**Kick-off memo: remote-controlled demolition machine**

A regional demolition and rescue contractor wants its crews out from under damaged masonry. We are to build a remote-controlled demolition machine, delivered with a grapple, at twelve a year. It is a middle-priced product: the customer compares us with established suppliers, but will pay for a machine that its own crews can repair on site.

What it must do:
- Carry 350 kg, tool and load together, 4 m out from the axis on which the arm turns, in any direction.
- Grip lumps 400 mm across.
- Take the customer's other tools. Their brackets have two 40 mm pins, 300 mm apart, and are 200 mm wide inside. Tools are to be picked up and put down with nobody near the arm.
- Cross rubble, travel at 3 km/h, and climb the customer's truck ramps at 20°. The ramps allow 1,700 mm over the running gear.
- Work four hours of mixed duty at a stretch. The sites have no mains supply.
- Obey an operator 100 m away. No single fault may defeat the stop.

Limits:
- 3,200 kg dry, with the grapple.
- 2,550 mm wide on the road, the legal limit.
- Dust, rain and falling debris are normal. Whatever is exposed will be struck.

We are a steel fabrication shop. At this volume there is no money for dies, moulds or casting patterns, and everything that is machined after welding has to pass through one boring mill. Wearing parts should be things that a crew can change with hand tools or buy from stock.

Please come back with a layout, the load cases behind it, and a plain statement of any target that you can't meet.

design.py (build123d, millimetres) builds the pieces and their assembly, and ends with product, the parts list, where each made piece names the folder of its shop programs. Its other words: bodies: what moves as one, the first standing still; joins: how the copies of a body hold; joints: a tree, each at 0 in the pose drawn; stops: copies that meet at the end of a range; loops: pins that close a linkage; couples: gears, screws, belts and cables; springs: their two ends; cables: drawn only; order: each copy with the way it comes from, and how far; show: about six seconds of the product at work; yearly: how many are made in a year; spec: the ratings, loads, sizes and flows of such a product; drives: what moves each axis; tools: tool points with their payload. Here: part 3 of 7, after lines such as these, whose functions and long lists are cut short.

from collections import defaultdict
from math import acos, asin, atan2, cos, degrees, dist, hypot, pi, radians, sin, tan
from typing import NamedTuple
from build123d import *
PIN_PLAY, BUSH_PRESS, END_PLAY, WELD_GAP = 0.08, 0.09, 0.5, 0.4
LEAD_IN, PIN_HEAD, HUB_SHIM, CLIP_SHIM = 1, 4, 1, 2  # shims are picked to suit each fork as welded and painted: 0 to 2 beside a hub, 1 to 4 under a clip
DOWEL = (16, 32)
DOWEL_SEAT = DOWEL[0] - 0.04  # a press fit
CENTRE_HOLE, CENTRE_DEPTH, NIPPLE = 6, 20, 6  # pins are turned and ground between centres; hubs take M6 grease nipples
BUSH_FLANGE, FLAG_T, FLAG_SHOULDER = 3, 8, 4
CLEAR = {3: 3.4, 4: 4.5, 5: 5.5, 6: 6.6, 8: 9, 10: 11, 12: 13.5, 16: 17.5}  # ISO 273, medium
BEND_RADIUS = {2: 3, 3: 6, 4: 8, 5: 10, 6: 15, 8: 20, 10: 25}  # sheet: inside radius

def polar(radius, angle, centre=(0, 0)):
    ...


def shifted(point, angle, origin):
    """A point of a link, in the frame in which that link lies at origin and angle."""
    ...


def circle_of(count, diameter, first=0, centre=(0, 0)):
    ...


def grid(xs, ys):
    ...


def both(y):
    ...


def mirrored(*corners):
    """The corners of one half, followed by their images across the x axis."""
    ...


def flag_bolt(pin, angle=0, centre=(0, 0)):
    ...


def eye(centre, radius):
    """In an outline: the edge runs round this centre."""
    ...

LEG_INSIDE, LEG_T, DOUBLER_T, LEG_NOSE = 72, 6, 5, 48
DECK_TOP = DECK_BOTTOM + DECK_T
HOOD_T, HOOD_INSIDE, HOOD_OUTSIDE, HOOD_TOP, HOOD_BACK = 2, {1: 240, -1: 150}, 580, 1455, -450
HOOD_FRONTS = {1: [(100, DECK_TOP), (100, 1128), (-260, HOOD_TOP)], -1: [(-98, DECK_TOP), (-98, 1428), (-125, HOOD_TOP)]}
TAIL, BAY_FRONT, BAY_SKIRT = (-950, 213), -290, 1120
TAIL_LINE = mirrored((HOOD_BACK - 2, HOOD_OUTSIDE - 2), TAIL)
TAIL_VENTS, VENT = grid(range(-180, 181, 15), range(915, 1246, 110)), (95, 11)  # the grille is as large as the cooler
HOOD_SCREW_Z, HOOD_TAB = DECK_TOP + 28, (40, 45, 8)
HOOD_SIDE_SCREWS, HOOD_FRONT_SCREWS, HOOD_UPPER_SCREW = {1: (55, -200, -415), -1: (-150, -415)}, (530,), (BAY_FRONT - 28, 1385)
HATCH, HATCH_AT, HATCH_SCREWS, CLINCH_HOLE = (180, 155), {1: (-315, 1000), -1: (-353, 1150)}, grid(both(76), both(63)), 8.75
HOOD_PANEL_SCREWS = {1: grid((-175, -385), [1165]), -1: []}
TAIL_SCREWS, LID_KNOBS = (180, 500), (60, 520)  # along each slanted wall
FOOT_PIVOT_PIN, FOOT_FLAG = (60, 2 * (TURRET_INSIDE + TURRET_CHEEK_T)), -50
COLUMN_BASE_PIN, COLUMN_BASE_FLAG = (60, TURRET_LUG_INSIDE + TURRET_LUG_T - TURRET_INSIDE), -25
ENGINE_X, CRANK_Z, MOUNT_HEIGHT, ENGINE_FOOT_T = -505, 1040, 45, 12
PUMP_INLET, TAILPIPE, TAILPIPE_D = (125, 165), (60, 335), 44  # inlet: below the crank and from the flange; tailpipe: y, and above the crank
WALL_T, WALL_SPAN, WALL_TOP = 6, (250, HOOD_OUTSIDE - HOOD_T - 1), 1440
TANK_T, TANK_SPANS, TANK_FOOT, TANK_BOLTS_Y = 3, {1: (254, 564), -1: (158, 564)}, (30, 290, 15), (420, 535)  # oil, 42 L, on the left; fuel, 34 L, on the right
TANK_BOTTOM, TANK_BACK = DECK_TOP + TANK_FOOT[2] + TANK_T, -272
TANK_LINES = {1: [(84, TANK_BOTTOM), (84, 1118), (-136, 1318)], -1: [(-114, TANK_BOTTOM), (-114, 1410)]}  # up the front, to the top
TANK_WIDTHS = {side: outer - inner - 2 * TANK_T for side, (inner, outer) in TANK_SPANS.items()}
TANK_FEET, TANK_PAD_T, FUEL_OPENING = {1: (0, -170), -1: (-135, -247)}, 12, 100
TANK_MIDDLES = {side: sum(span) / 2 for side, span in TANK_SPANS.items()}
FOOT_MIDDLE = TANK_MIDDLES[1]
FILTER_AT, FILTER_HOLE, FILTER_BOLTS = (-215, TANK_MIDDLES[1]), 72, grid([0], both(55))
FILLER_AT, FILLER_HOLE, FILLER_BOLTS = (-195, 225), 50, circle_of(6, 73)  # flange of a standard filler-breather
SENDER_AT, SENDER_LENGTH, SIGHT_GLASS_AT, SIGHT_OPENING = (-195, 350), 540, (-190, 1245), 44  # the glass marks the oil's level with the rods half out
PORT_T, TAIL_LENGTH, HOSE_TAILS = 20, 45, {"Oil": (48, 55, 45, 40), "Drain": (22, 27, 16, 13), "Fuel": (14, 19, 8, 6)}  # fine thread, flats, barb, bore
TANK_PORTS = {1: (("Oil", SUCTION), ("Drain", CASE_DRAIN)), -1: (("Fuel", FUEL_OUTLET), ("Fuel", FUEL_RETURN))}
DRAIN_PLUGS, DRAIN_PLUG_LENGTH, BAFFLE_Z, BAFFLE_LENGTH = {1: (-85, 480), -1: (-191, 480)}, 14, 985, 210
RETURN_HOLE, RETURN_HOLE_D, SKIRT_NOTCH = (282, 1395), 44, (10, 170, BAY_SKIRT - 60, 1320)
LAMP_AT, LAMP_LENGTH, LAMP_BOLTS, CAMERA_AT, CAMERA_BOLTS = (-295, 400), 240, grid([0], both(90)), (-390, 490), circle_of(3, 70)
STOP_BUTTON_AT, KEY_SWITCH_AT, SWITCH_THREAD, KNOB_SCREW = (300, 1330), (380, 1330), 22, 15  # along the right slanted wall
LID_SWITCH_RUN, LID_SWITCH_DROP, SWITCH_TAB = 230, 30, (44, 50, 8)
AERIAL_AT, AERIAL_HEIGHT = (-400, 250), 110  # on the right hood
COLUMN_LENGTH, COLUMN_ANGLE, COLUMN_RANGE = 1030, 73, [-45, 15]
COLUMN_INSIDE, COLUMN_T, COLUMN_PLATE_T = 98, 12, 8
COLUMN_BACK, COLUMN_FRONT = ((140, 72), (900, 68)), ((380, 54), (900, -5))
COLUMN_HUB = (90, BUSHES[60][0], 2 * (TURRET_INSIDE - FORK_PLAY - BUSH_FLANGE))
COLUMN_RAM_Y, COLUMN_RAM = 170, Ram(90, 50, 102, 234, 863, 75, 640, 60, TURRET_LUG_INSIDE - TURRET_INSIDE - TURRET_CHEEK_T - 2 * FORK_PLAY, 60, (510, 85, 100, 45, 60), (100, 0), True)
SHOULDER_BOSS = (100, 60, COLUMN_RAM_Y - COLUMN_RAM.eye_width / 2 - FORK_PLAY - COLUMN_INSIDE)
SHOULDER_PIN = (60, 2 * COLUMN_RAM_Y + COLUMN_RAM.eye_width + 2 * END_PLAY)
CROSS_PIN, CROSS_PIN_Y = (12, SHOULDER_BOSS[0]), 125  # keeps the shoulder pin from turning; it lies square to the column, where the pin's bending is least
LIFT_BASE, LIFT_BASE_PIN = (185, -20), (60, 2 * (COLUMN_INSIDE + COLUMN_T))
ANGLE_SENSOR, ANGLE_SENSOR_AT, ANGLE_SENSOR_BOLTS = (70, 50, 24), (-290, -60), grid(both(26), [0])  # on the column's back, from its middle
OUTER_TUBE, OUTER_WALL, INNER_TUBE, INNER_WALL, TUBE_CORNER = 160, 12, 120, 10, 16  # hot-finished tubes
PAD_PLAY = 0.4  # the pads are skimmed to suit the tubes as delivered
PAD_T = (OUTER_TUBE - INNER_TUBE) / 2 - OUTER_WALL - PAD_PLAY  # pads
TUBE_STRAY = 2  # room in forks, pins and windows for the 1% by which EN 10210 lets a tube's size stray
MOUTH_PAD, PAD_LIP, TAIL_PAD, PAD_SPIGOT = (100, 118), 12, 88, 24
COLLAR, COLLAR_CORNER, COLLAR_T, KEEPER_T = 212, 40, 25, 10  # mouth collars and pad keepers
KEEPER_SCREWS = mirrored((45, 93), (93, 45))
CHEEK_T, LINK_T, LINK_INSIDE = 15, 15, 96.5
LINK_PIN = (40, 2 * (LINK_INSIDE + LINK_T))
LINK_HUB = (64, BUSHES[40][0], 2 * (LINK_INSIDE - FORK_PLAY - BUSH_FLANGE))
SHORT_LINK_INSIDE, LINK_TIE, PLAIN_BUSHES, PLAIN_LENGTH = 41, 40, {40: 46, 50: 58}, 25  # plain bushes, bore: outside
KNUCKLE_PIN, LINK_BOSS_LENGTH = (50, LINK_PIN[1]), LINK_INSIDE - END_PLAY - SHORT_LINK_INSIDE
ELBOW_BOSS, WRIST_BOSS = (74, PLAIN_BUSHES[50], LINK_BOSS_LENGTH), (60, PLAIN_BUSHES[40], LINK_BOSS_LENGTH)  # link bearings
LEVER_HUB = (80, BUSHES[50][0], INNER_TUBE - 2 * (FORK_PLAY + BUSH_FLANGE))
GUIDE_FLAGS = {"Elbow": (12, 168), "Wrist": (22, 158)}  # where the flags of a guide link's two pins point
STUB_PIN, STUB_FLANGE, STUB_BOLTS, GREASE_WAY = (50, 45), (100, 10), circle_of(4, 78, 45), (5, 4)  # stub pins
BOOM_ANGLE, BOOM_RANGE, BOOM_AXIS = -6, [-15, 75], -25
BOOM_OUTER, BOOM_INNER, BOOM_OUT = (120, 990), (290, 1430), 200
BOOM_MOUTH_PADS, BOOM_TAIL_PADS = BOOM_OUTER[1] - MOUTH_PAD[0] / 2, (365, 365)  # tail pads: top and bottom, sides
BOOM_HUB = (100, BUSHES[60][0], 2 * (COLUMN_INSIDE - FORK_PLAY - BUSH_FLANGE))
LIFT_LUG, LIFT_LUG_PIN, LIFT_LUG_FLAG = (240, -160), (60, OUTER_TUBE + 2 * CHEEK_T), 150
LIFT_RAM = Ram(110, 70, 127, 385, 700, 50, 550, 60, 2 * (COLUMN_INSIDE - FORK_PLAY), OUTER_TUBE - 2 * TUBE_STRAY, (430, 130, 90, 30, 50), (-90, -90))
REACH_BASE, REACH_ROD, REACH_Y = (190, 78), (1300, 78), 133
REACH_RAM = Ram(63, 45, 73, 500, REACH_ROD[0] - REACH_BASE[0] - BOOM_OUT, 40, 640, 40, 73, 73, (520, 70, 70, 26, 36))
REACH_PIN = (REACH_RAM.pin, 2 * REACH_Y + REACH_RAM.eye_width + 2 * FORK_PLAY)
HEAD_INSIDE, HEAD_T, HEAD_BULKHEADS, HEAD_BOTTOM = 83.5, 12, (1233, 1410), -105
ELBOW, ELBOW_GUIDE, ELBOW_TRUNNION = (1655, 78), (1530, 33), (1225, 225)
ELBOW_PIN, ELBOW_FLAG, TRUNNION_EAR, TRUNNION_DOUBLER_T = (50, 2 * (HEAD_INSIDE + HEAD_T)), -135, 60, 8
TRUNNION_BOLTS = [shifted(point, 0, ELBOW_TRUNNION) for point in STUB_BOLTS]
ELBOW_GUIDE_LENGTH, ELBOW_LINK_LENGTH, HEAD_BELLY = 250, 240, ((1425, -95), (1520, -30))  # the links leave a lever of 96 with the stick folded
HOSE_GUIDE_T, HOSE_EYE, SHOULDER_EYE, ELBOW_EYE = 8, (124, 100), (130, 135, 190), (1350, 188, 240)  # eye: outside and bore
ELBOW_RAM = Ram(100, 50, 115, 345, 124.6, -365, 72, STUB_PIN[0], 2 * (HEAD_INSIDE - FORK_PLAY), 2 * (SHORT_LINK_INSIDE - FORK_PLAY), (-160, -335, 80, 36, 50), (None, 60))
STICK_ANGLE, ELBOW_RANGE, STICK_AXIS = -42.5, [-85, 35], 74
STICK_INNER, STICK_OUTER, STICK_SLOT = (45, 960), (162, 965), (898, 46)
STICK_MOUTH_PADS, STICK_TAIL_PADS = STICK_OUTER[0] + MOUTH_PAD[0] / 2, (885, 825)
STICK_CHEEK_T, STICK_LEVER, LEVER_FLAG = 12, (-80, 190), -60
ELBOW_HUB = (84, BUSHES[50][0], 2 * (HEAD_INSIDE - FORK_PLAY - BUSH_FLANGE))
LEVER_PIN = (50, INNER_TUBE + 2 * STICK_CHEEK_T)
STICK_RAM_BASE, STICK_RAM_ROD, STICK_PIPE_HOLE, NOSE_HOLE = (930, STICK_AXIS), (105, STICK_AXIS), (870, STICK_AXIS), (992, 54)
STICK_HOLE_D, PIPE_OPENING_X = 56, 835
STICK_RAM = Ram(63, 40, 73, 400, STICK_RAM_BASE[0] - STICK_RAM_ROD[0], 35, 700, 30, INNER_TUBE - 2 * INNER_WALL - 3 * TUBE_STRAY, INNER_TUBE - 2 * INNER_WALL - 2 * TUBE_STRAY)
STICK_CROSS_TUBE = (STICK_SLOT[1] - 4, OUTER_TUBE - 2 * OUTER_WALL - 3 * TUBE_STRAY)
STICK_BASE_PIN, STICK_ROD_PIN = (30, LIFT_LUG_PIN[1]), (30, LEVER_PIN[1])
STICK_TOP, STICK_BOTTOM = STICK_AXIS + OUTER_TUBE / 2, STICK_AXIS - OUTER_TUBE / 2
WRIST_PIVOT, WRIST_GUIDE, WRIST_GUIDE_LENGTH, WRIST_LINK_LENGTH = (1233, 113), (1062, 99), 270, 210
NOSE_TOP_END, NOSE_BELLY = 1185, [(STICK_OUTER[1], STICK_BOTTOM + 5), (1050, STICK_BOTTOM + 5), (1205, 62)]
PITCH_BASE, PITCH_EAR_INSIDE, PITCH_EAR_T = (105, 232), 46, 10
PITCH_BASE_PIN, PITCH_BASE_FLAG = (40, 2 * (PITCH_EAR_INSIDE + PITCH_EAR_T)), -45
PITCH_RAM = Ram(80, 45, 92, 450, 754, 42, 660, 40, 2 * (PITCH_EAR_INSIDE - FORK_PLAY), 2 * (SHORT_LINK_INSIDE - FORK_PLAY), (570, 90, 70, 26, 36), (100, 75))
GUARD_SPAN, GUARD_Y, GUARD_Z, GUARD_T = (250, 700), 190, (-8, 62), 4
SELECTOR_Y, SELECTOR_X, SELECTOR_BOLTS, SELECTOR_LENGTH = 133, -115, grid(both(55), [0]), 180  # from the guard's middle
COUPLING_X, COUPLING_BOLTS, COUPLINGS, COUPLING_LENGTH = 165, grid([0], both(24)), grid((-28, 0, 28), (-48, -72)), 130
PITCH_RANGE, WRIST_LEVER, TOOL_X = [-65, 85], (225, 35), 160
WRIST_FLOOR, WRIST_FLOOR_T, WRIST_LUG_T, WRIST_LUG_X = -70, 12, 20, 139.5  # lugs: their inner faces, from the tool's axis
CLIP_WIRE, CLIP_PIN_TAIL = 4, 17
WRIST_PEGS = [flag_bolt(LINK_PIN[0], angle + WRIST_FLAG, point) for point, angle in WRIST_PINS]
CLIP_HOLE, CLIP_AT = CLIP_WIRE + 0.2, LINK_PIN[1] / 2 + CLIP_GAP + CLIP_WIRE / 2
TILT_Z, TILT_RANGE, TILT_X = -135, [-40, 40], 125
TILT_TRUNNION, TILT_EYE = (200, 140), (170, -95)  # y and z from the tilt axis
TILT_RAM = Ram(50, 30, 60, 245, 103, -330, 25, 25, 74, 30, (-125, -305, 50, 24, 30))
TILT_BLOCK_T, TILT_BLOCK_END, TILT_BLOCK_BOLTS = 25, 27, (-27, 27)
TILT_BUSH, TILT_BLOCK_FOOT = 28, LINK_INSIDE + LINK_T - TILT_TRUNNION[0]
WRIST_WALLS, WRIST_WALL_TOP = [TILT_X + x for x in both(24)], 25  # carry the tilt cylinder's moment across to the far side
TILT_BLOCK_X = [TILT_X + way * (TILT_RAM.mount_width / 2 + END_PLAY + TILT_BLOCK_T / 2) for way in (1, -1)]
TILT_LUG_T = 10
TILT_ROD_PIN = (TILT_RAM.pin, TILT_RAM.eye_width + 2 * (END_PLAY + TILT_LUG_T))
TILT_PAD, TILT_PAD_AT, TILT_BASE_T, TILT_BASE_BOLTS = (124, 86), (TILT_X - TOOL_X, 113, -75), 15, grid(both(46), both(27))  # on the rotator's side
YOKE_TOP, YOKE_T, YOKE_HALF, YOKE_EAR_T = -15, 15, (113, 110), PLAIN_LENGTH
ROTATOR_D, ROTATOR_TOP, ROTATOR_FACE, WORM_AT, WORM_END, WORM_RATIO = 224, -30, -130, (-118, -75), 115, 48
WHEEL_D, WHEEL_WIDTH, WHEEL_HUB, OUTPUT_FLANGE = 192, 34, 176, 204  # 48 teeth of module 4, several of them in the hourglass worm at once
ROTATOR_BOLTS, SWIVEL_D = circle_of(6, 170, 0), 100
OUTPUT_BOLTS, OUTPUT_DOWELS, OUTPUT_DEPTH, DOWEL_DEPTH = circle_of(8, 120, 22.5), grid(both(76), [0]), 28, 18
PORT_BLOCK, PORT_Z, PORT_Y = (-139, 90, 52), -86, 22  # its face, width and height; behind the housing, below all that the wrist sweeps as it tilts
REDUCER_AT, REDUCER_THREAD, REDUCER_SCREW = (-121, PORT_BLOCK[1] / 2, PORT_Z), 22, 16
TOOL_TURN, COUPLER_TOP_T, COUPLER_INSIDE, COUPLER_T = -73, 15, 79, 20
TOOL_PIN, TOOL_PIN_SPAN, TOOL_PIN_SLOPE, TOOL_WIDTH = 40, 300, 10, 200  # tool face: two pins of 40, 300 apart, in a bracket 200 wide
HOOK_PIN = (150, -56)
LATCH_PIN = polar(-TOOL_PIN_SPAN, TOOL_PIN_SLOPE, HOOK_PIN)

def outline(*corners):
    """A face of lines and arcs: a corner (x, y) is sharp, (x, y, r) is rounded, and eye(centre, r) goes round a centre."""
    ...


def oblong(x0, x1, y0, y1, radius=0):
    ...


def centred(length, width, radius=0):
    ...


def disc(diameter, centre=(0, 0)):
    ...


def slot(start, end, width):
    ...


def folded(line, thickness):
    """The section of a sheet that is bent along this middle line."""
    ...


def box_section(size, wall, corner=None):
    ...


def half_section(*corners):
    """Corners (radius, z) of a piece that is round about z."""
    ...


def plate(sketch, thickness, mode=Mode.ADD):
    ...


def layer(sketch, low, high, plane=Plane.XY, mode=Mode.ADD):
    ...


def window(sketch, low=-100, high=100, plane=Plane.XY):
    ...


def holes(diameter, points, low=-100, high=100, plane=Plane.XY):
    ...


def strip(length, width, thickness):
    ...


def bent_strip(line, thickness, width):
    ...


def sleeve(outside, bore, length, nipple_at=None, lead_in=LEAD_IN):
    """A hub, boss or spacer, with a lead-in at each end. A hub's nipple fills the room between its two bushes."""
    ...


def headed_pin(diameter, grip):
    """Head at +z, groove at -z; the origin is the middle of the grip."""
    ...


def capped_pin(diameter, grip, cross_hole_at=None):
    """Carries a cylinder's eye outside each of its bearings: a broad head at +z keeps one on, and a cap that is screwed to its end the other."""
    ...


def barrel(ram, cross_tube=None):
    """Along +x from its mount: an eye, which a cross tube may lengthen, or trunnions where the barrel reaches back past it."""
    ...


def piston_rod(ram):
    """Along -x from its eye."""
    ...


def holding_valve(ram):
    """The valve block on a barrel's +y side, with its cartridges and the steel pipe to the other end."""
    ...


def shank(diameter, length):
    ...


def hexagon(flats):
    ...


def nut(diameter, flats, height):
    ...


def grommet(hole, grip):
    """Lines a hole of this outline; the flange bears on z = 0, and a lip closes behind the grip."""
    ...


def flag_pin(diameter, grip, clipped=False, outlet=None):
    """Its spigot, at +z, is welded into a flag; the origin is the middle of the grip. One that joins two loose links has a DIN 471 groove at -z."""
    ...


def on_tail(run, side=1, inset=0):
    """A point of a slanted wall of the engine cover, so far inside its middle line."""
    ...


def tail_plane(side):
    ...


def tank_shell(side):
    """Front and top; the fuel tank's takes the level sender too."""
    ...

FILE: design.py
def tank_floor(side):
    """Floor and back, with the ports and the drain."""
    (front, _), (_, top), low = TANK_LINES[side][0], TANK_LINES[side][-1], TANK_BOTTOM - TANK_T / 2
    with BuildPart() as piece:
        plate(folded([(front + TANK_T / 2, low), (TANK_BACK, low), (TANK_BACK, top + TANK_T / 2)], TANK_T), TANK_WIDTHS[side])
        for kind, (y, z) in TANK_PORTS[side]:
            holes(HOSE_TAILS[kind][0] + 2, [(z, side * (TANK_MIDDLES[side] - y))], TANK_BACK - 5, TANK_BACK + 5, Plane.YZ)
        holes(HOSE_TAILS["Drain"][0] + 2, [(DRAIN_PLUGS[side][0], side * (TANK_MIDDLES[side] - DRAIN_PLUGS[side][1]))], -low - 5, 5 - low, Plane.XZ)
    return piece.part


def tank_end(side):
    (front, _), *corners = TANK_LINES[side]
    low, radius = TANK_BOTTOM - TANK_T / 2, BEND_RADIUS[TANK_T] + TANK_T / 2
    with BuildPart() as piece:
        plate(outline((front, low), *((*corner, radius) for corner in corners), (TANK_BACK, corners[-1][1]), (TANK_BACK, low, radius)), TANK_T)
    return piece.part


def make_oil_tank_shell():
    return tank_shell(1)


def make_oil_tank_end():
    return tank_end(1)


def make_oil_tank_gauge_end():
    with BuildPart() as piece:
        add(tank_end(1))
        holes(HOSE_TAILS["Drain"][0] + 2, [SIGHT_GLASS_AT])
    return piece.part


def make_sight_glass():
    thread, flats, *_ = HOSE_TAILS["Drain"]
    with BuildPart() as piece:
        layer(hexagon(flats), 0, 8)
        shank(thread, DRAIN_PLUG_LENGTH)
        holes(18, [(0, 0)], 6, 8)
    return piece.part


def make_fuel_sender():
    thread, flats, *_ = HOSE_TAILS["Drain"]
    with BuildPart() as piece:
        layer(hexagon(flats), 0, 14)
        shank(thread, DRAIN_PLUG_LENGTH)
        layer(disc(14), -SENDER_LENGTH, -DRAIN_PLUG_LENGTH)
    return piece.part


def make_oil_tank_floor():
    return tank_floor(1)


def make_tank_baffle():
    """The returning oil must go forward round it, and sheds its air before it reaches the suction port."""
    return strip(BAFFLE_LENGTH, TANK_WIDTHS[1], TANK_T)


def make_fuel_tank_shell():
    return tank_shell(-1)


def make_fuel_tank_end():
    return tank_end(-1)


def make_fuel_tank_floor():
    return tank_floor(-1)


def make_tank_foot():
    with BuildPart() as piece:
        plate(centred(*TANK_FOOT[:2], 4), TANK_FOOT[2])
        holes(10, [(0, y - FOOT_MIDDLE) for y in TANK_BOLTS_Y])
    return piece.part


def tank_pad(shape, hole, size, bolts):
    """The tank's top closes its threads from below, so that no hole passes the seal."""
    with BuildPart() as piece:
        plate(shape, TANK_PAD_T)
        holes(hole, [(0, 0)])
        holes(size, bolts)
    return piece.part


def make_filter_pad():
    return tank_pad(centred(100, 140, 35), FILTER_HOLE, 8, FILTER_BOLTS)


def make_filler_pad():
    return tank_pad(disc(90), FILLER_HOLE, 5, FILLER_BOLTS)


def make_return_filter():
    r = FILTER_HOLE / 2 - 1
    with BuildPart() as piece:
        revolve(half_section((0, -240), (r, -240), (r, 0), (42, 0), (42, 42, 8), (0, 42)), Axis.Z)
        layer(outline(eye(FILTER_BOLTS[0], 12), eye((-1, 0), 43), eye(FILTER_BOLTS[1], 12), eye((1, 0), 43)), 0, 10)
        holes(CLEAR[8], FILTER_BOLTS, 0, 10)
    return piece.part


def make_fuel_filler():
    r = FILLER_HOLE / 2 - 1
    with BuildPart() as piece:
        revolve(half_section((0, -90), (r, -90), (r, 0), (42, 0), (42, 3), (r, 3), (r, 16), (31, 16), (31, 45, 8), (0, 45)), Axis.Z)
        holes(CLEAR[5], FILLER_BOLTS, 0, 3)
    return piece.part


def tank_port(kind):
    thread = HOSE_TAILS[kind][0]
    with BuildPart() as piece:
        plate(disc(thread + 32), PORT_T)
        holes(thread, [(0, 0)])
    return piece.part


def hose_tail(kind):
    thread, flats, barb, bore = HOSE_TAILS[kind]
    with BuildPart() as piece:
        layer(hexagon(flats), 0, 12)
        layer(disc(barb), 12, TAIL_LENGTH)
        shank(thread, PORT_T + TANK_T)
        holes(bore, [(0, 0)])
    return piece.part


def make_oil_port():
    return tank_port("Oil")


def make_drain_port():
    return tank_port("Drain")


def make_fuel_port():
    return tank_port("Fuel")


def make_oil_hose_tail():
    return hose_tail("Oil")


def make_drain_hose_tail():
    return hose_tail("Drain")


def make_fuel_hose_tail():
    return hose_tail("Fuel")


def make_drain_plug():
    thread, flats, *_ = HOSE_TAILS["Drain"]
    with BuildPart() as piece:
        layer(hexagon(flats), 0, 10)
        shank(thread, DRAIN_PLUG_LENGTH)
    return piece.part


# ================================================================ Hoods
def hood_line(side):
    first, knee, top = HOOD_FRONTS[side]
    return [first, knee, (top[0], top[1] - HOOD_T / 2), (HOOD_BACK, top[1] - HOOD_T / 2)]


def hood_shell(side):
    """Front, slope and top; the top carries a lamp bar and a camera."""
    middle, front, top = (HOOD_INSIDE[side] + HOOD_OUTSIDE) / 2, HOOD_FRONTS[side][0][0], (-HOOD_TOP - 5, 5 - HOOD_TOP, Plane.XZ)
    with BuildPart() as piece:
        plate(folded(hood_line(side), HOOD_T), HOOD_OUTSIDE - HOOD_INSIDE[side] - 2 * HOOD_T)
        if side < 0:
            for size, (x, y) in ((FUEL_OPENING, FILLER_AT), (SWITCH_THREAD + 0.5, AERIAL_AT)):
                holes(size, [(x, y - middle)], *top)  # for the fuel filler and the aerial
        holes(CLEAR[8], [(HOOD_SCREW_Z, side * (middle - y)) for y in HOOD_FRONT_SCREWS], front - 5, front + 5, Plane.YZ)
        for (x, y), bolts, size in ((LAMP_AT, LAMP_BOLTS, 8), (CAMERA_AT, CAMERA_BOLTS, 6)):
            holes(CLEAR[size], [(x + a, side * (middle - y) - b) for a, b in bolts], *top)
            holes(14, [(x, side * (middle - y))], *top)
    return piece.part


def hood_wall(side, back, screws=()):
    first, knee, top, _ = hood_line(side)
    radius = BEND_RADIUS[HOOD_T] + HOOD_T / 2
    with BuildPart() as piece:
        plate(outline(first, (*knee, radius), (*top, radius), (back, top[1]), (back, DECK_TOP)), HOOD_T)
        if screws:
            holes(CLEAR[8], [*grid(screws, [HOOD_SCREW_Z]), HOOD_UPPER_SCREW])
            window(Pos(*HATCH_AT[side]) * centred(HATCH[0] - 56, HATCH[1] - 30, 12))
            holes(CLINCH_HOLE, [shifted(point, 0, HATCH_AT[side]) for point in HATCH_SCREWS] + HOOD_PANEL_SCREWS[side])
        else:
            window(oblong(back - 10, first[0] - 14, DECK_TOP - 10, DECK_TOP + 8))  # clears the ring's bolts
            if side > 0:
                holes(SIGHT_OPENING, [SIGHT_GLASS_AT])
    return piece.part


def make_left_hood_shell():
    return hood_shell(1)


def make_left_hood_side():
    return hood_wall(1, HOOD_BACK, HOOD_SIDE_SCREWS[1])


def make_hatch():
    """The left one opens on the pump and the oil tank's ports, the right one on the battery's isolator and fuses."""
    with BuildPart() as piece:
        plate(centred(*HATCH, 6), HOOD_T)
        holes(CLEAR[6], HATCH_SCREWS)
    return piece.part


def make_clinch_nut():
    with BuildPart() as piece:
        layer(disc(11), 0, 4)
        layer(disc(8.7), -0.9, 0)
        holes(6, [(0, 0)])
    return piece.part


def make_left_hood_inner_wall():
    return hood_wall(1, BAY_FRONT + WALL_T)


def make_right_hood_shell():
    return hood_shell(-1)


def make_right_hood_side():
    return hood_wall(-1, HOOD_BACK, HOOD_SIDE_SCREWS[-1])


def make_right_hood_inner_wall():
    return hood_wall(-1, BAY_FRONT + WALL_T)


def make_engine_cover_wall():
    """Round the tail: air comes in by the side slots and goes out by the grille; the tailpipe has room to rock in its hole."""
    with BuildPart() as piece:
        layer(folded(TAIL_LINE, HOOD_T), DECK_TOP, HOOD_TOP - HOOD_T)
        for y, z in TAIL_VENTS:
            window(slot((y, z - VENT[0] / 2), (y, z + VENT[0] / 2), VENT[1]), TAIL[0] - 5, TAIL[0] + 5, Plane.YZ)
        holes(TAILPIPE_D + 26, [(TAILPIPE[0], CRANK_Z + TAILPIPE[1])], TAIL[0] - 5, TAIL[0] + 5, Plane.YZ)
        for side in (1, -1):
            holes(CLEAR[8], grid(TAIL_SCREWS, [side * HOOD_SCREW_Z]), -5, 5, tail_plane(side))
            for run in range(200, 541, 20):
                window(slot((run, side * 960), (run, side * 1240), VENT[1]), -5, 5, tail_plane(side))
        holes(SWITCH_THREAD + 0.5, [(run, -z) for run, z in (STOP_BUTTON_AT, KEY_SWITCH_AT)], -5, 5, tail_plane(-1))
    return piece.part


def on_lid(run, side):
    """Where a knob holds the lid, over a tab on the wall."""
    return on_tail(run, side, HOOD_T / 2 + HOOD_SCREW_Z - DECK_TOP)

def make_engine_cover_top():
    """A lid, lifted off for the daily checks. Between the hoods it is bent down behind the column, and notched to pass over the hoses."""
    bend, z = BEND_RADIUS[HOOD_T] + HOOD_T, HOOD_TOP - HOOD_T / 2
    left, right = ([(BAY_FRONT - 20, side * (HOOD_INSIDE[side] - 1)), (HOOD_BACK - 1, side * (HOOD_INSIDE[side] - 1)), (HOOD_BACK - 1, side * (HOOD_OUTSIDE + 4)), (TAIL[0] - 4, side * (TAIL[1] + 2))] for side in (1, -1))
    with BuildPart() as piece:
        layer(outline(*left, *reversed(right)), HOOD_TOP - HOOD_T, HOOD_TOP)
        layer(folded([(BAY_FRONT - 20 - bend, z), (BAY_FRONT, z), (BAY_FRONT, BAY_SKIRT)], HOOD_T), -left[0][1], -right[0][1], Plane.XZ)
        window(oblong(*SKIRT_NOTCH, 30), BAY_FRONT - 5, BAY_FRONT + 5, Plane.YZ)
        holes(CLEAR[8], [on_lid(run, side) for run, side in grid(LID_KNOBS, (1, -1))], HOOD_TOP - 5, HOOD_TOP + 5)
    return piece.part


def make_window_edging():
    with BuildPart() as piece:
        add(grommet(oblong(*SKIRT_NOTCH, 30), HOOD_T))
        window(oblong(-HOOD_OUTSIDE, HOOD_OUTSIDE, DECK_TOP, BAY_SKIRT))
    return piece.part


def make_star_knob():
    with BuildPart() as piece:
        layer(disc(18), 0, 13)
        layer(disc(40), 13, 25)
        holes(12, circle_of(7, 45), 13, 25)
        shank(8, KNOB_SCREW)
    return piece.part


def make_return_grommet():
    return grommet(disc(RETURN_HOLE_D), WALL_T)


def make_stop_button():
    r = SWITCH_THREAD / 2
    with BuildPart() as piece:
        revolve(half_section((0, -45), (r - 1, -45), (r - 1, -16), (r, -16), (r, 0), (15, 0), (15, 8), (9, 8), (9, 18), (20, 18), (20, 32, 8), (0, 32)), Axis.Z)
    return piece.part


def make_key_switch():
    r = SWITCH_THREAD / 2
    with BuildPart() as piece:
        revolve(half_section((0, -45), (r - 1, -45), (r - 1, -16), (r, -16), (r, 0), (15, 0), (15, 10, 3), (0, 10)), Axis.Z)
        layer(centred(22, 4, 1.5), 10, 32)
    return piece.part


def make_panel_nut():
    return nut(SWITCH_THREAD, 28, 10)


def make_switch_tab():
    width, height, thickness = SWITCH_TAB
    foot = DECK_TOP - HOOD_SCREW_Z
    with BuildPart() as piece:
        plate(outline((-width / 2, foot), (width / 2, foot), (width / 2, foot + height, 12), (-width / 2, foot + height, 12)), thickness)
        holes(SWITCH_THREAD, [(0, 0)])
    return piece.part


def make_lid_switch():
    """Screwed up through its tab. The lid holds its plunger in; with the lid off, both stop channels are open."""
    with BuildPart() as piece:
        layer(disc(26), 8, 40)
        layer(hexagon(27), 0, 8)
        shank(SWITCH_THREAD, 16)
        layer(disc(10), -LID_SWITCH_DROP, -16)
    return piece.part


def make_aerial():
    with BuildPart() as piece:
        revolve(half_section((0, 0), (20, 0), (20, 8), (11, 22), (7, AERIAL_HEIGHT, 5), (0, AERIAL_HEIGHT)), Axis.Z)
        shank(SWITCH_THREAD, 16)
    return piece.part


def make_lamp_bar():
    with BuildPart() as piece:
        layer(centred(60, LAMP_LENGTH, 6), 0, 80)
        window(Pos(0, 40) * centred(160, 40, 10), 24, 30, Plane.YZ)
        holes(8, LAMP_BOLTS, 0, 14)
    return piece.part


def make_lamp_lens():
    with BuildPart() as piece:
        layer(Pos(0, 40) * centred(150, 10), 24, 26, Plane.YZ)
        for y in range(-60, 61, 24):
            layer(disc(20, (y, 40)), 24, 29, Plane.YZ)
    return piece.part


def make_lamp_connector():
    with BuildPart() as piece:
        layer(Pos(8, LAMP_LENGTH / 2 + 16) * centred(40, 32, 4), 16, 72)
        layer(disc(12, (8, LAMP_LENGTH / 2 + 16)), 2, 16)
    return piece.part


def make_camera_base():
    with BuildPart() as piece:
        revolve(half_section((0, 0), (56, 0), (56, 12), (48, 20), (48, 60), (56, 66), (56, 150, 15), (0, 150)), Axis.Z)
        for y in both(42):
            layer(outline((-30, 140), (30, 140), eye((0, 215), 24)), y - 6, y + 6, Plane.XZ)
        holes(6, CAMERA_BOLTS, 0, 14)
    return piece.part


def make_camera_head():
    lens = Plane((0, 0, 225), (0, 1, 0), (cos(radians(25)), 0, -sin(radians(25))))
    with BuildPart() as piece:
        layer(centred(72, 66, 16), -70, 85, lens)
        holes(48, [(0, 0)], 70, 85, lens)
    return piece.part


# ================================================================ Column
def make_column_side():
    with BuildPart() as piece:
        plate(outline(eye((0, 0), 68), (200, -88, 400), (850, -62, 900), eye((COLUMN_LENGTH, 0), 70), (850, 80, 900), (200, 86, 600)), COLUMN_T)
        holes(COLUMN_HUB[0] + WELD_GAP, [(0, 0)])
        holes(SHOULDER_BOSS[0] + WELD_GAP, [(COLUMN_LENGTH, 0)])
        holes(LIFT_BASE_PIN[0], [LIFT_BASE])
        holes(10, [flag_bolt(LIFT_BASE_PIN[0], 0, LIFT_BASE)])
    return piece.part


def make_column_back():
    with BuildPart() as piece:
        plate(centred(dist(*COLUMN_BACK), 2 * COLUMN_INSIDE), COLUMN_PLATE_T)
        holes(6, [shifted(point, 0, ANGLE_SENSOR_AT) for point in ANGLE_SENSOR_BOLTS])
    return piece.part


def make_angle_sensor():
    with BuildPart() as piece:
        layer(centred(*ANGLE_SENSOR[:2], 6), 0, ANGLE_SENSOR[2])
        holes(CLEAR[6], ANGLE_SENSOR_BOLTS)
    return piece.part


def make_column_front():
    """Set back, so that the lift cylinder can lie in the column."""
    return strip(dist(*COLUMN_FRONT), 2 * COLUMN_INSIDE, COLUMN_PLATE_T)


def make_column_hub():
    return sleeve(*COLUMN_HUB, nipple_at=0)


def make_shoulder_boss():
    with BuildPart() as piece:
        add(sleeve(*SHOULDER_BOSS))
        holes(CROSS_PIN[0], [(0, CROSS_PIN_Y - COLUMN_INSIDE - SHOULDER_BOSS[2] / 2)], plane=Plane.YZ)
    return piece.part


# ================================================================ Boom and stick
def telescope_tube(size, wall, span):
    layer(box_section((size, size), wall, TUBE_CORNER), *span, Plane.YZ)


def tube_window(size):
    """Takes the largest tube; the tube lies on its lower edge for welding."""
    return Pos(0, TUBE_STRAY / 2) * centred(size + TUBE_STRAY, size + TUBE_STRAY, TUBE_CORNER - TUBE_STRAY)


def pad_holes(diameter, places):
    for x, plane in zip(places, (Plane.XY, Plane.XZ)):
        holes(diameter, [(x, 0)], plane=plane)


def make_outer_boom_tube():
    with BuildPart() as piece:
        telescope_tube(OUTER_TUBE, OUTER_WALL, BOOM_OUTER)
        pad_holes(10, [BOOM_MOUTH_PADS] * 2)
    return piece.part


def make_inner_boom_tube():
    with BuildPart() as piece:
        telescope_tube(INNER_TUBE, INNER_WALL, BOOM_INNER)
        pad_holes(PAD_SPIGOT, BOOM_TAIL_PADS)
    return piece.part


def make_mouth_collar():
    """Rings an outer tube's mouth against the pads' load, and stands beyond it as the pocket for their lips."""
    with BuildPart() as piece:
        plate(centred(COLLAR, COLLAR, COLLAR_CORNER), COLLAR_T)
        window(tube_window(OUTER_TUBE))
        holes(10, [(way * x, y) for x, y in KEEPER_SCREWS for way in (1, -1)])
    return piece.part


def make_pad_keeper():
    """One of two halves that shut the pads in."""
    half, opening = COLLAR / 2, INNER_TUBE + 3 * TUBE_STRAY
    with BuildPart() as piece:
        plate(outline(*mirrored((END_PLAY, half), (half, half, COLLAR_CORNER))), KEEPER_T)
        window(centred(opening, opening, TUBE_CORNER))
        holes(CLEAR[10], KEEPER_SCREWS)
    return piece.part


def make_mouth_pad():
    """Its lip lies between the tube's end, at x = 0, and the keeper, and takes the drag; a screw's tip only keeps it in the middle."""
    length, width = MOUTH_PAD
    with BuildPart() as piece:
        layer(oblong(-length, PAD_LIP - PAD_PLAY, -width / 2, width / 2, 3), -PAD_T, OUTER_WALL - 1)
        window(oblong(-length - 1, 0, -width, width), 0, OUTER_WALL)
        holes(CLEAR[10], [(-length / 2, 0)])
    return piece.part


def make_tail_pad():
    """Its spigot sits in the inner tube's wall."""
    r, spigot = TAIL_PAD / 2, PAD_SPIGOT / 2 + 0.04
    with BuildPart() as piece:
        revolve(half_section((0, PAD_T), (r - 2, PAD_T), (r, PAD_T - 2), (r, 0), (spigot, 0), (spigot, 2 - INNER_WALL), (spigot - 1, 1 - INNER_WALL), (0, 1 - INNER_WALL)), Axis.Z)
    return piece.part


def make_boom_cheek():
    """Ties the outer tube to the shoulder hub, the lift lug and the telescope's pin."""
    with BuildPart() as piece:
        plate(outline(eye((0, 0), 68), (130, -110, 200), eye(LIFT_LUG, 58), (360, -95, 150), (520, -85, 8), (430, BOOM_AXIS, 40), (520, 35, 8), (300, 42, 80), eye(REACH_BASE, 42)), CHEEK_T)
        holes(BOOM_HUB[0] + WELD_GAP, [(0, 0)])
        holes(LIFT_LUG_PIN[0], [LIFT_LUG])
        holes(10, [flag_bolt(LIFT_LUG_PIN[0], LIFT_LUG_FLAG, LIFT_LUG)])
        holes(REACH_PIN[0], [REACH_BASE])
    return piece.part


def make_boom_hub():
    return sleeve(*BOOM_HUB, nipple_at=0)


def make_head_bulkhead():
    with BuildPart() as piece:
        plate(oblong(-HEAD_INSIDE, HEAD_INSIDE, HEAD_BOTTOM - BOOM_AXIS + 4, 78), HEAD_T)
        window(tube_window(INNER_TUBE))
    return piece.part


def make_head_cheek():
    """Carries the elbow, its guide links and its cylinder's trunnions; its belly is cut up to clear the folded stick's collar."""
    back = HEAD_BULKHEADS[0] - 13
    with BuildPart() as piece:
        plate(outline((back, HEAD_BOTTOM, 10), (1430, HEAD_BOTTOM, 150), (1548, -20, 150), eye(ELBOW, 48), (1540, 140, 100), (1305, 145, 30), eye(ELBOW_TRUNNION, TRUNNION_EAR), (back, 110)), HEAD_T)
        holes(ELBOW_PIN[0], [ELBOW, ELBOW_TRUNNION])
        holes(REACH_PIN[0], [REACH_ROD])
        holes(LINK_HUB[0] + WELD_GAP, [ELBOW_GUIDE])
        holes(10, [flag_bolt(50, ELBOW_FLAG, ELBOW), *TRUNNION_BOLTS])
    return piece.part


def make_trunnion_doubler():
    """Thickens the cheek's ear under a stub pin's flange"""
    with BuildPart() as piece:
        plate(outline((1222, 120, 6), (1300, 120, 6), eye(ELBOW_TRUNNION, TRUNNION_EAR - 6)), TRUNNION_DOUBLER_T)
        holes(STUB_PIN[0], [ELBOW_TRUNNION])
        holes(10, TRUNNION_BOLTS)
    return piece.part


def make_head_belly():
    return strip(dist(*HEAD_BELLY), 2 * HEAD_INSIDE, COLUMN_PLATE_T)


def make_shoulder_hose_guide():
    """Stands on the boom and carries both bundles over the shoulder."""
    (_, y, z), (outside, bore), foot = SHOULDER_EYE, HOSE_EYE, BOOM_AXIS + OUTER_TUBE / 2
    with BuildPart() as piece:
        plate(outline((-50, foot), (50, foot), (50, 128, 15), eye((y, z), outside / 2), (0, 160, 150), eye((-y, z), outside / 2), (-50, 128, 15)), HOSE_GUIDE_T)
        holes(bore, grid(both(y), [z]))
    return piece.part


def make_elbow_hose_guide():
    (_, y, z), (outside, bore), wall = ELBOW_EYE, HOSE_EYE, HEAD_INSIDE + HEAD_T
    with BuildPart() as piece:
        plate(outline((wall, 55), (wall + 22, 55), eye((y, z), outside / 2), (wall + 26, 140, 30), (wall, 100)), HOSE_GUIDE_T)
        holes(bore, [(y, z)])
    return piece.part


def make_eye_liner():
    return grommet(disc(HOSE_EYE[1]), HOSE_GUIDE_T)


def make_link_hub():
    return sleeve(*LINK_HUB, nipple_at=0)


def guide_link(kind, length, knuckle_pin, *corners):
    """Both its pins are flagged to it, so that they turn only in bushes."""
    with BuildPart() as piece:
        plate(outline(*corners), LINK_T)
        for diameter, x, angle in zip((LINK_PIN[0], knuckle_pin), (0, length), GUIDE_FLAGS[kind]):
            holes(diameter, [(x, 0)])
            holes(10, [flag_bolt(diameter, angle, (x, 0))])
    return piece.part


def make_elbow_guide_link():
    """Bowed, to clear the elbow pin's flag when the stick is folded."""
    return guide_link("Elbow", ELBOW_GUIDE_LENGTH, KNUCKLE_PIN[0], eye((0, 0), 40), (118, -14, 250), eye((ELBOW_GUIDE_LENGTH, 0), 44), (118, 68, 200))


def make_wrist_guide_link():
    """Bowed, to clear the wrist when the tool is curled in."""
    return guide_link("Wrist", WRIST_GUIDE_LENGTH, LINK_PIN[0], eye((0, 0), 36), (140, 18, 220), eye((WRIST_GUIDE_LENGTH, 0), 38), (140, 92, 260))


def short_link(length, boss, hub):
    with BuildPart() as piece:
        plate(outline(eye((0, 0), boss[0] / 2 + 8), (length / 2, -28, 300), eye((length, 0), hub[0] / 2 + 8), (length / 2, 28, 300)), LINK_T)
        holes(boss[0] + WELD_GAP, [(0, 0)])
        holes(hub[0] + WELD_GAP, [(length, 0)])
    return piece.part


def make_elbow_link():
    return short_link(ELBOW_LINK_LENGTH, ELBOW_BOSS, LEVER_HUB)


def make_wrist_link():
    return short_link(WRIST_LINK_LENGTH, WRIST_BOSS, LINK_HUB)


def make_link_tie():
    return strip(LINK_TIE, 2 * SHORT_LINK_INSIDE, LINK_T)


def make_elbow_link_boss():
    return sleeve(*ELBOW_BOSS, nipple_at=0)


def make_wrist_link_boss():
    return sleeve(*WRIST_BOSS, nipple_at=0)


def make_lever_hub():
    return sleeve(*LEVER_HUB, nipple_at=0)


def plain_bush(bore):
    return sleeve(PLAIN_BUSHES[bore] + BUSH_PRESS, bore + BUSH_PRESS, PLAIN_LENGTH)


def make_link_bush():
    return plain_bush(40)


def make_link_bush_50():
    return plain_bush(50)


def make_inner_stick_tube():
    """Slotted at its far end, for the cylinder's pin and pipes."""
    with BuildPart() as piece:
        telescope_tube(INNER_TUBE, INNER_WALL, STICK_INNER)
        pad_holes(PAD_SPIGOT, STICK_TAIL_PADS)
        holes(STICK_ROD_PIN[0], [(STICK_RAM_ROD[0], 0)], plane=Plane.XZ)
        window(slot((STICK_SLOT[0], 0), (STICK_INNER[1] + 50, 0), STICK_SLOT[1]), plane=Plane.XZ)
    return piece.part


def make_outer_stick_tube():
    with BuildPart() as piece:
        telescope_tube(OUTER_TUBE, OUTER_WALL, STICK_OUTER)
        pad_holes(10, [STICK_MOUTH_PADS] * 2)
        holes(STICK_BASE_PIN[0], [(STICK_RAM_BASE[0], 0)], plane=Plane.XZ)
        holes(STICK_HOLE_D, [(STICK_PIPE_HOLE[0], 0)], plane=Plane.XZ)
    return piece.part


def make_stick_cheek():
    """Ties the inner tube to the elbow hub, and is the elbow's lever."""
    end = STICK_OUTER[0] - PAD_LIP - KEEPER_T - 2
    with BuildPart() as piece:
        plate(outline(eye((0, 0), 54), (end, 24, 10), (end, 124, 10), (40, 135, 100), eye(STICK_LEVER, 46), (-66, 85, 400)), STICK_CHEEK_T)
        holes(ELBOW_HUB[0] + WELD_GAP, [(0, 0)])
        holes(LEVER_PIN[0], [STICK_LEVER])
        holes(STICK_ROD_PIN[0], [STICK_RAM_ROD])
        holes(10, [flag_bolt(LEVER_PIN[0], LEVER_FLAG, STICK_LEVER)])
    return piece.part


def make_elbow_hub():
    return sleeve(*ELBOW_HUB, nipple_at=0)


def make_nose_cheek():
    """Ends the stick: it carries the wrist and its guide links."""
    with BuildPart() as piece:
        plate(outline((760, STICK_BOTTOM + 20, 15), (860, STICK_BOTTOM, 200), (1055, STICK_BOTTOM, 250), eye(WRIST_PIVOT, 44), (860, STICK_TOP, 200), (760, STICK_TOP - 20, 15)), CHEEK_T)
        holes(LINK_HUB[0] + WELD_GAP, [WRIST_PIVOT, WRIST_GUIDE])
        holes(STICK_BASE_PIN[0], [STICK_RAM_BASE])
        holes(STICK_HOLE_D, [NOSE_HOLE])
        window(slot((PIPE_OPENING_X, STICK_AXIS), STICK_PIPE_HOLE, STICK_HOLE_D))
    return piece.part


def make_nose_top():
    with BuildPart() as piece:
        plate(oblong(STICK_OUTER[1], NOSE_TOP_END, -OUTER_TUBE / 2, OUTER_TUBE / 2), LEG_T)
        holes(24, [(WRIST_GUIDE[0], 0)])  # over the hub's grease nipple
    return piece.part


def make_nose_belly():
    return bent_strip(NOSE_BELLY, LEG_T, OUTER_TUBE)


def make_pitch_ear():
    """Reaches back over the mouth's collar to hold the wrist cylinder."""
    back, front, over = STICK_OUTER[0] - PAD_LIP, STICK_OUTER[0] - PAD_LIP + COLLAR_T, STICK_AXIS + COLLAR / 2
    with BuildPart() as piece:
        plate(outline((back, over), (front, over), (front, STICK_TOP), (350, STICK_TOP), (350, STICK_TOP + 10), eye(PITCH_BASE, 38)), PITCH_EAR_T)
        holes(PITCH_BASE_PIN[0], [PITCH_BASE])
        holes(10, [flag_bolt(PITCH_BASE_PIN[0], PITCH_BASE_FLAG, PITCH_BASE)])
    return piece.part


def make_selector_guard():
    """A shelf on the stick's side, bent up in front of the selector block."""
    (low, high), (start, end) = GUARD_Z, GUARD_SPAN
    half, y = (end - start) / 2, GUARD_Y - GUARD_T / 2
    with BuildPart() as piece:
        layer(folded([(OUTER_TUBE / 2, low + 20), (y, low + 20), (y, high + 20)], GUARD_T), -half, half, Plane.YZ)
        for way in (1, -1):
            window(outline((way * half, low + 45), (way * half, high + 20), (way * (half - 45), high + 20)), -GUARD_Y - 5, 20 - GUARD_Y, Plane.XZ)
            window(oblong(*sorted((way * (half - 35), way * (half + 10))), OUTER_TUBE / 2 - 10, GUARD_Y - 22, 6))
        holes(CLEAR[8], [(way * (middle + x), SELECTOR_Y + y) for middle, bolts in ((SELECTOR_X, SELECTOR_BOLTS), (COUPLING_X, COUPLING_BOLTS)) for x, y in bolts for way in (1, -1)])
    return piece.part


def make_selector_block():
    """Meters each of its three sections by itself. It stands at the rear, which leaves its hoses a loop for the telescope."""
    with BuildPart() as piece:
        layer(centred(SELECTOR_LENGTH, 76, 4), 0, 66)
        for x in (-55, 0, 55):
            layer(disc(38, (x, 0)), 66, 100)
        holes(8, SELECTOR_BOLTS, 0, 18)
    return piece.part


def make_coupling_block():
    with BuildPart() as piece:
        layer(centred(24, 88, 3), -88, 0)
        for point in COUPLINGS:
            layer(disc(17, point), -COUPLING_LENGTH / 2, COUPLING_LENGTH / 2, Plane.YZ)
            layer(disc(22, point), 20, 50, Plane.YZ)
        holes(8, COUPLING_BOLTS, -18, 0)
    return piece.part


# ================================================================ Pins and cylinders of the arm
def make_column_foot_pin():
    return flag_pin(*FOOT_PIVOT_PIN)


def make_column_cylinder_pin():
    return flag_pin(*COLUMN_BASE_PIN)


def make_shoulder_pin():
    return capped_pin(*SHOULDER_PIN, CROSS_PIN_Y)


def make_lift_base_pin():
    return flag_pin(*LIFT_BASE_PIN)


def make_lift_rod_pin():
    return flag_pin(*LIFT_LUG_PIN)


def make_reach_pin():
    return capped_pin(*REACH_PIN)


def make_elbow_pin():
    return flag_pin(*ELBOW_PIN)


def make_stub_pin():
    """Turned in one with its flange, which bears on z = 0; grease goes down its middle and out into the bush."""
    (diameter, length), (flange, t), c = STUB_PIN, STUB_FLANGE, LEAD_IN
    r, outlet = (diameter - PIN_PLAY) / 2, PLAIN_LENGTH / 2 - length
    with BuildPart() as piece:
        revolve(half_section((0, t), (flange / 2 - c, t), (flange / 2, t - c), (flange / 2, 0), (r, 0), (r, c - length), (r - c, -length), (0, -length)), Axis.Z)
        holes(CLEAR[10], STUB_BOLTS)
        holes(NIPPLE, [(0, 0)], 0, t)
        holes(GREASE_WAY[0], [(0, 0)], outlet - 4, 0)
        holes(GREASE_WAY[1], [(0, outlet)], 0, diameter, Plane.YZ)
    return piece.part


def make_link_pin():
    return flag_pin(*LINK_PIN, clipped=True)


def make_knuckle_pin():
    return flag_pin(*KNUCKLE_PIN, clipped=True)


def make_lever_pin():
    return flag_pin(*LEVER_PIN)


def make_stick_base_pin():
    return headed_pin(*STICK_BASE_PIN)


def make_stick_rod_pin():
    return headed_pin(*STICK_ROD_PIN)


def make_pitch_base_pin():
    return flag_pin(*PITCH_BASE_PIN)


def make_column_barrel():
    return barrel(COLUMN_RAM)


def make_column_rod():
    return piston_rod(COLUMN_RAM)


def make_column_valve():
    return holding_valve(COLUMN_RAM)


def make_lift_barrel():
    return barrel(LIFT_RAM)


def make_lift_rod():
    return piston_rod(LIFT_RAM)


def make_lift_valve():
    return holding_valve(LIFT_RAM)


def make_reach_barrel():
    return barrel(REACH_RAM)


def make_reach_rod():
    return piston_rod(REACH_RAM)


def make_reach_valve():
    return holding_valve(REACH_RAM)


def make_elbow_barrel():
    return barrel(ELBOW_RAM)


def make_elbow_rod():
    return piston_rod(ELBOW_RAM)


def make_elbow_valve():
    return holding_valve(ELBOW_RAM)


def make_stick_barrel():
    return barrel(STICK_RAM, STICK_CROSS_TUBE)


def make_stick_rod():
    return piston_rod(STICK_RAM)


def make_pitch_barrel():
    return barrel(PITCH_RAM)


def make_pitch_rod():
    return piston_rod(PITCH_RAM)


def make_pitch_valve():
    return holding_valve(PITCH_RAM)


# ================================================================ Wrist
def make_wrist_side():
    front = TOOL_X + WRIST_LUG_X + WRIST_LUG_T
    with BuildPart() as piece:
        plate(outline(eye((0, 0), 42), (10, WRIST_FLOOR, 15), (front - 6, WRIST_FLOOR, 6), (front - 5, -10, 30), eye(WRIST_LEVER, 42), (70, 52, 200)), LINK_T)
        holes(LINK_PIN[0], [(0, 0), WRIST_LEVER])
        holes(6, WRIST_PEGS)
        holes(12, grid(TILT_BLOCK_X, [TILT_Z + TILT_TRUNNION[1] + z for z in TILT_BLOCK_BOLTS]))
        holes(DOWEL_SEAT, grid(TILT_BLOCK_X, [TILT_Z + TILT_TRUNNION[1]]))
    return piece.part


def make_wrist_floor():
    with BuildPart() as piece:
        plate(centred(2 * WRIST_LUG_X, 2 * LINK_INSIDE), WRIST_FLOOR_T)
        holes(20, [(TILT_X - TOOL_X, 0)])  # drains the room between the walls
    return piece.part


def make_wrist_wall():
    with BuildPart() as piece:
        plate(oblong(-LINK_INSIDE, LINK_INSIDE, WRIST_FLOOR + WRIST_FLOOR_T, WRIST_WALL_TOP), WRIST_FLOOR_T)
    return piece.part


def make_wrist_lug():
    """Laps half of the floor's edge, which leaves a corner for the weld and room for the nose when the wrist is curled."""
    top, neck = WRIST_FLOOR + WRIST_FLOOR_T / 2 - TILT_Z, WRIST_FLOOR - 6 - TILT_Z
    with BuildPart() as piece:
        plate(outline((-LINK_INSIDE, top), (-LINK_INSIDE, neck), (-56, 42, 30), eye((0, 0), 52), (56, 42, 30), (LINK_INSIDE, neck), (LINK_INSIDE, top)), WRIST_LUG_T)
        holes(STUB_PIN[0], [(0, 0)])
        holes(10, STUB_BOLTS)
    return piece.part


def make_tilt_block():
    """Holds a trunnion of the tilt cylinder; a dowel in its foot takes the cylinder's force."""
    with BuildPart() as piece:
        plate(oblong(TILT_BLOCK_FOOT, TILT_BLOCK_END, -42, 42, 3), TILT_BLOCK_T)
        holes(TILT_BUSH, [(0, 0)])
        holes(CLEAR[12], grid(TILT_BLOCK_BOLTS, [0]), plane=Plane.YZ)
        r, floor = DOWEL[0] / 2, TILT_BLOCK_FOOT + DOWEL[1] - LINK_T + 2
        revolve(outline((TILT_BLOCK_FOOT, 0), (floor + 0.6 * r, 0), (floor, r), (TILT_BLOCK_FOOT, r)), Axis.X, mode=Mode.SUBTRACT)
    return piece.part


def make_trunnion_bush():
    with BuildPart() as piece:
        plate(disc(TILT_BUSH) - disc(TILT_RAM.pin), TILT_BLOCK_T)
    return piece.part


def make_wrist_pin():
    """Its flag slips over a screw's head, so that it can't turn, yet pulls out by hand once its clip is off."""
    r, spigot, h = (LINK_PIN[0] - PIN_PLAY) / 2, LINK_PIN[0] / 2 - FLAG_SHOULDER, LINK_PIN[1] / 2
    tail = -h - CLIP_PIN_TAIL
    with BuildPart() as piece:
        revolve(half_section((0, h + FLAG_T), (spigot, h + FLAG_T), (spigot, h), (r, h), (r, tail + 3), (r - 3, tail), (0, tail)), Axis.Z)
        holes(CENTRE_HOLE, [(0, 0)], tail, tail + 6)
        holes(CENTRE_HOLE, [(0, 0)], h + FLAG_T - CENTRE_DEPTH, h + FLAG_T)
        holes(CLIP_HOLE, [(0, -CLIP_AT)], plane=Plane.YZ)
    return piece.part


def make_spring_clip():
    bow = (LINK_PIN[0] + CLIP_WIRE) / 2
    with BuildPart() as piece:
        with BuildLine() as wire:
            Line((-40, 0), (62, 0))
            ThreePointArc((62, 0), (76, 14), (62, 28))
            Spline((62, 28), (34, 9), polar(bow, 50), tangents=((-1, 0), polar(1, 140)))
            CenterArc((0, 0), bow, 50, 80)
            Spline(polar(bow, 130), (-29, 10), (-42, 18), tangents=(polar(1, 220), (-1, 0.9)))
        sweep(Plane.YZ.offset(-40) * disc(CLIP_WIRE), wire.wire())
    return piece.part


def make_yoke_plate():
    with BuildPart() as piece:
        plate(centred(2 * YOKE_HALF[0], 2 * YOKE_HALF[1], 30), YOKE_T)
        holes(SWIVEL_D + 2, [(0, 0)])
        holes(CLEAR[12], ROTATOR_BOLTS)
    return piece.part


def make_yoke_ear():
    with BuildPart() as piece:
        plate(outline((-54, -44, 10), (54, -44, 10), eye((0, 0), 44)), YOKE_EAR_T)
        holes(PLAIN_BUSHES[STUB_PIN[0]], [(0, 0)])
    return piece.part


def make_tilt_base():
    """Bolts the tilt lugs to the rotator's housing."""
    with BuildPart() as piece:
        plate(centred(*TILT_PAD, 8), TILT_BASE_T)
        holes(CLEAR[12], TILT_BASE_BOLTS)
    return piece.part


def make_tilt_lug():
    root, (top, bottom) = TILT_PAD_AT[1] + TILT_BASE_T, (TILT_PAD_AT[2] + z for z in both(TILT_PAD[1] / 2 - 4))
    with BuildPart() as piece:
        plate(outline((root, top), (root, bottom), eye(TILT_EYE, 28)), TILT_LUG_T)
        holes(TILT_ROD_PIN[0], [TILT_EYE])
    return piece.part


ROTATOR = "hourglass worm slewing reducer 48:1, self-locking, 3.5 kN m, ball race 178 for 14.5 kN m, with four-way oil swivel, slip ring, 50 cm3 orbital motor and crossover relief valves"
ROTATOR_SIDE = Plane(TILT_PAD_AT, (1, 0, 0), (0, 1, 0))
REDUCER_SEAT = Plane(REDUCER_AT, (1, 0, 0), (0, 1, 0))

def make_rotator_housing():
    """Housing, with the swivel on top, which is fed through galleries from a port block at the rear, a pad on one side, and the worm's tube with the motor on its end."""
    r, low, (under, over) = ROTATOR_D / 2, ROTATOR_FACE + 10, (WORM_AT[1] + z for z in both(-WHEEL_WIDTH / 2 - 0.1))
    with BuildPart() as piece:
        revolve(half_section((0, 45), (SWIVEL_D / 2 - 8, 45), (SWIVEL_D / 2, 37), (SWIVEL_D / 2, ROTATOR_TOP), (r - 4, ROTATOR_TOP), (r, ROTATOR_TOP - 4), (r, low + 14),
                             (r - 5, low + 14), (r - 5, low), (0, low)), Axis.Z)
        layer(centred(*TILT_PAD, 8), -70, 0, ROTATOR_SIDE)
        holes(12, TILT_BASE_BOLTS, -22, 0, ROTATOR_SIDE)
        layer(Pos(0, PORT_Z) * centred(*PORT_BLOCK[1:], 5), PORT_BLOCK[0], -WHEEL_HUB / 2, Plane.YZ)
        holes(REDUCER_THREAD, [(0, 0)], -REDUCER_SCREW - 3, 0, REDUCER_SEAT)
        for diameter, start, end in ((72, -95, WORM_END), (58, WORM_END, WORM_END + 30), (76, WORM_END + 30, WORM_END + 118), (64, WORM_END + 118, WORM_END + 130)):
            layer(disc(diameter, WORM_AT), start, end, Plane.YZ)
        revolve(half_section((0, low), (WHEEL_HUB / 2 + 0.1, low), (WHEEL_HUB / 2 + 0.1, under), (WHEEL_D / 2 + 2, under), (WHEEL_D / 2 + 2, over), (0, over)), Axis.Z, mode=Mode.SUBTRACT)
        holes(44.2, [WORM_AT], -60.1, 60.1, Plane.YZ)
        holes(22.2, [WORM_AT], -70, WORM_END + 60, Plane.YZ)
        holes(44.2, [WORM_AT], WORM_END + 59.9, WORM_END + 100.1, Plane.YZ)
        holes(12, ROTATOR_BOLTS, ROTATOR_TOP - 18, ROTATOR_TOP)
    return piece.part


def make_rotator_wheel():
    low, (under, over) = ROTATOR_FACE + 9.9, (WORM_AT[1] + z for z in both(-WHEEL_WIDTH / 2))
    with BuildPart() as piece:
        revolve(half_section((0, ROTATOR_FACE), (OUTPUT_FLANGE / 2, ROTATOR_FACE), (OUTPUT_FLANGE / 2, low), (WHEEL_HUB / 2, low), (WHEEL_HUB / 2, under), (WHEEL_D / 2, under), (WHEEL_D / 2, over), (0, over)), Axis.Z)
        holes(16, OUTPUT_BOLTS, ROTATOR_FACE, ROTATOR_FACE + OUTPUT_DEPTH)
        holes(DOWEL_SEAT, OUTPUT_DOWELS, ROTATOR_FACE, ROTATOR_FACE + DOWEL_DEPTH)
    return piece.part


def make_rotator_worm():
    """With the motor's rotor."""
    with BuildPart() as piece:
        layer(disc(43.8), -60, 60, Plane.YZ)
        layer(disc(22), -69.9, WORM_END + 60, Plane.YZ)
        layer(disc(44), WORM_END + 60, WORM_END + 100, Plane.YZ)
    return piece.part


def make_rotator_valve():
    y, z = WORM_AT
    with BuildPart() as piece:
        layer(Pos(WORM_END + 80, y) * centred(70, 50, 3), z + 38, z + 68)
        for x in both(16):
            layer(Pos(WORM_END + 80 + x, y) * hexagon(22), z + 68, z + 95)
    return piece.part


def make_reducing_valve():
    """In the lock's closing line, so that the wedges are driven in with less force than draws them out."""
    with BuildPart() as piece:
        layer(hexagon(27), 0, 12)
        layer(disc(20), 12, 34)
        shank(REDUCER_THREAD, REDUCER_SCREW)
    return piece.part


# ================================================================ Coupler and adapter
def along_pins(x, z):
    """A point of the lock's frame, in the coupler's."""
    return shifted((x, z), TOOL_PIN_SLOPE, LATCH_PIN)


def make_coupler_top():
    with BuildPart() as piece:
        plate(centred(330, 2 * (COUPLER_INSIDE + COUPLER_T), 10), COUPLER_TOP_T)
        holes(CLEAR[16], OUTPUT_BOLTS)
        holes(DOWEL[0], OUTPUT_DOWELS)
        holes(60, [(0, 0)])
    return piece.part


def make_coupler_side():
    """A hook for one tool pin, and a seat for the other."""
    top = -COUPLER_TOP_T
    with BuildPart() as piece:
        plate(outline((-165, top), (172, top), along_pins(330, 0), along_pins(354, -TOOL_PIN / 2), (*along_pins(354, -44), 8), (*along_pins(250, -62), 40), (*along_pins(30, -62), 10), along_pins(24, -22),
                      (*along_pins(-44, -22), 6), (-196, -70, 40)), COUPLER_T)
        window(slot(HOOK_PIN, along_pins(400, 0), TOOL_PIN + 2 * END_PLAY))
        window(outline(eye(along_pins(0, -END_PLAY), TOOL_PIN / 2 + END_PLAY), along_pins(-TOOL_PIN / 2 - END_PLAY, -30), along_pins(24, -22)))
    return piece.part
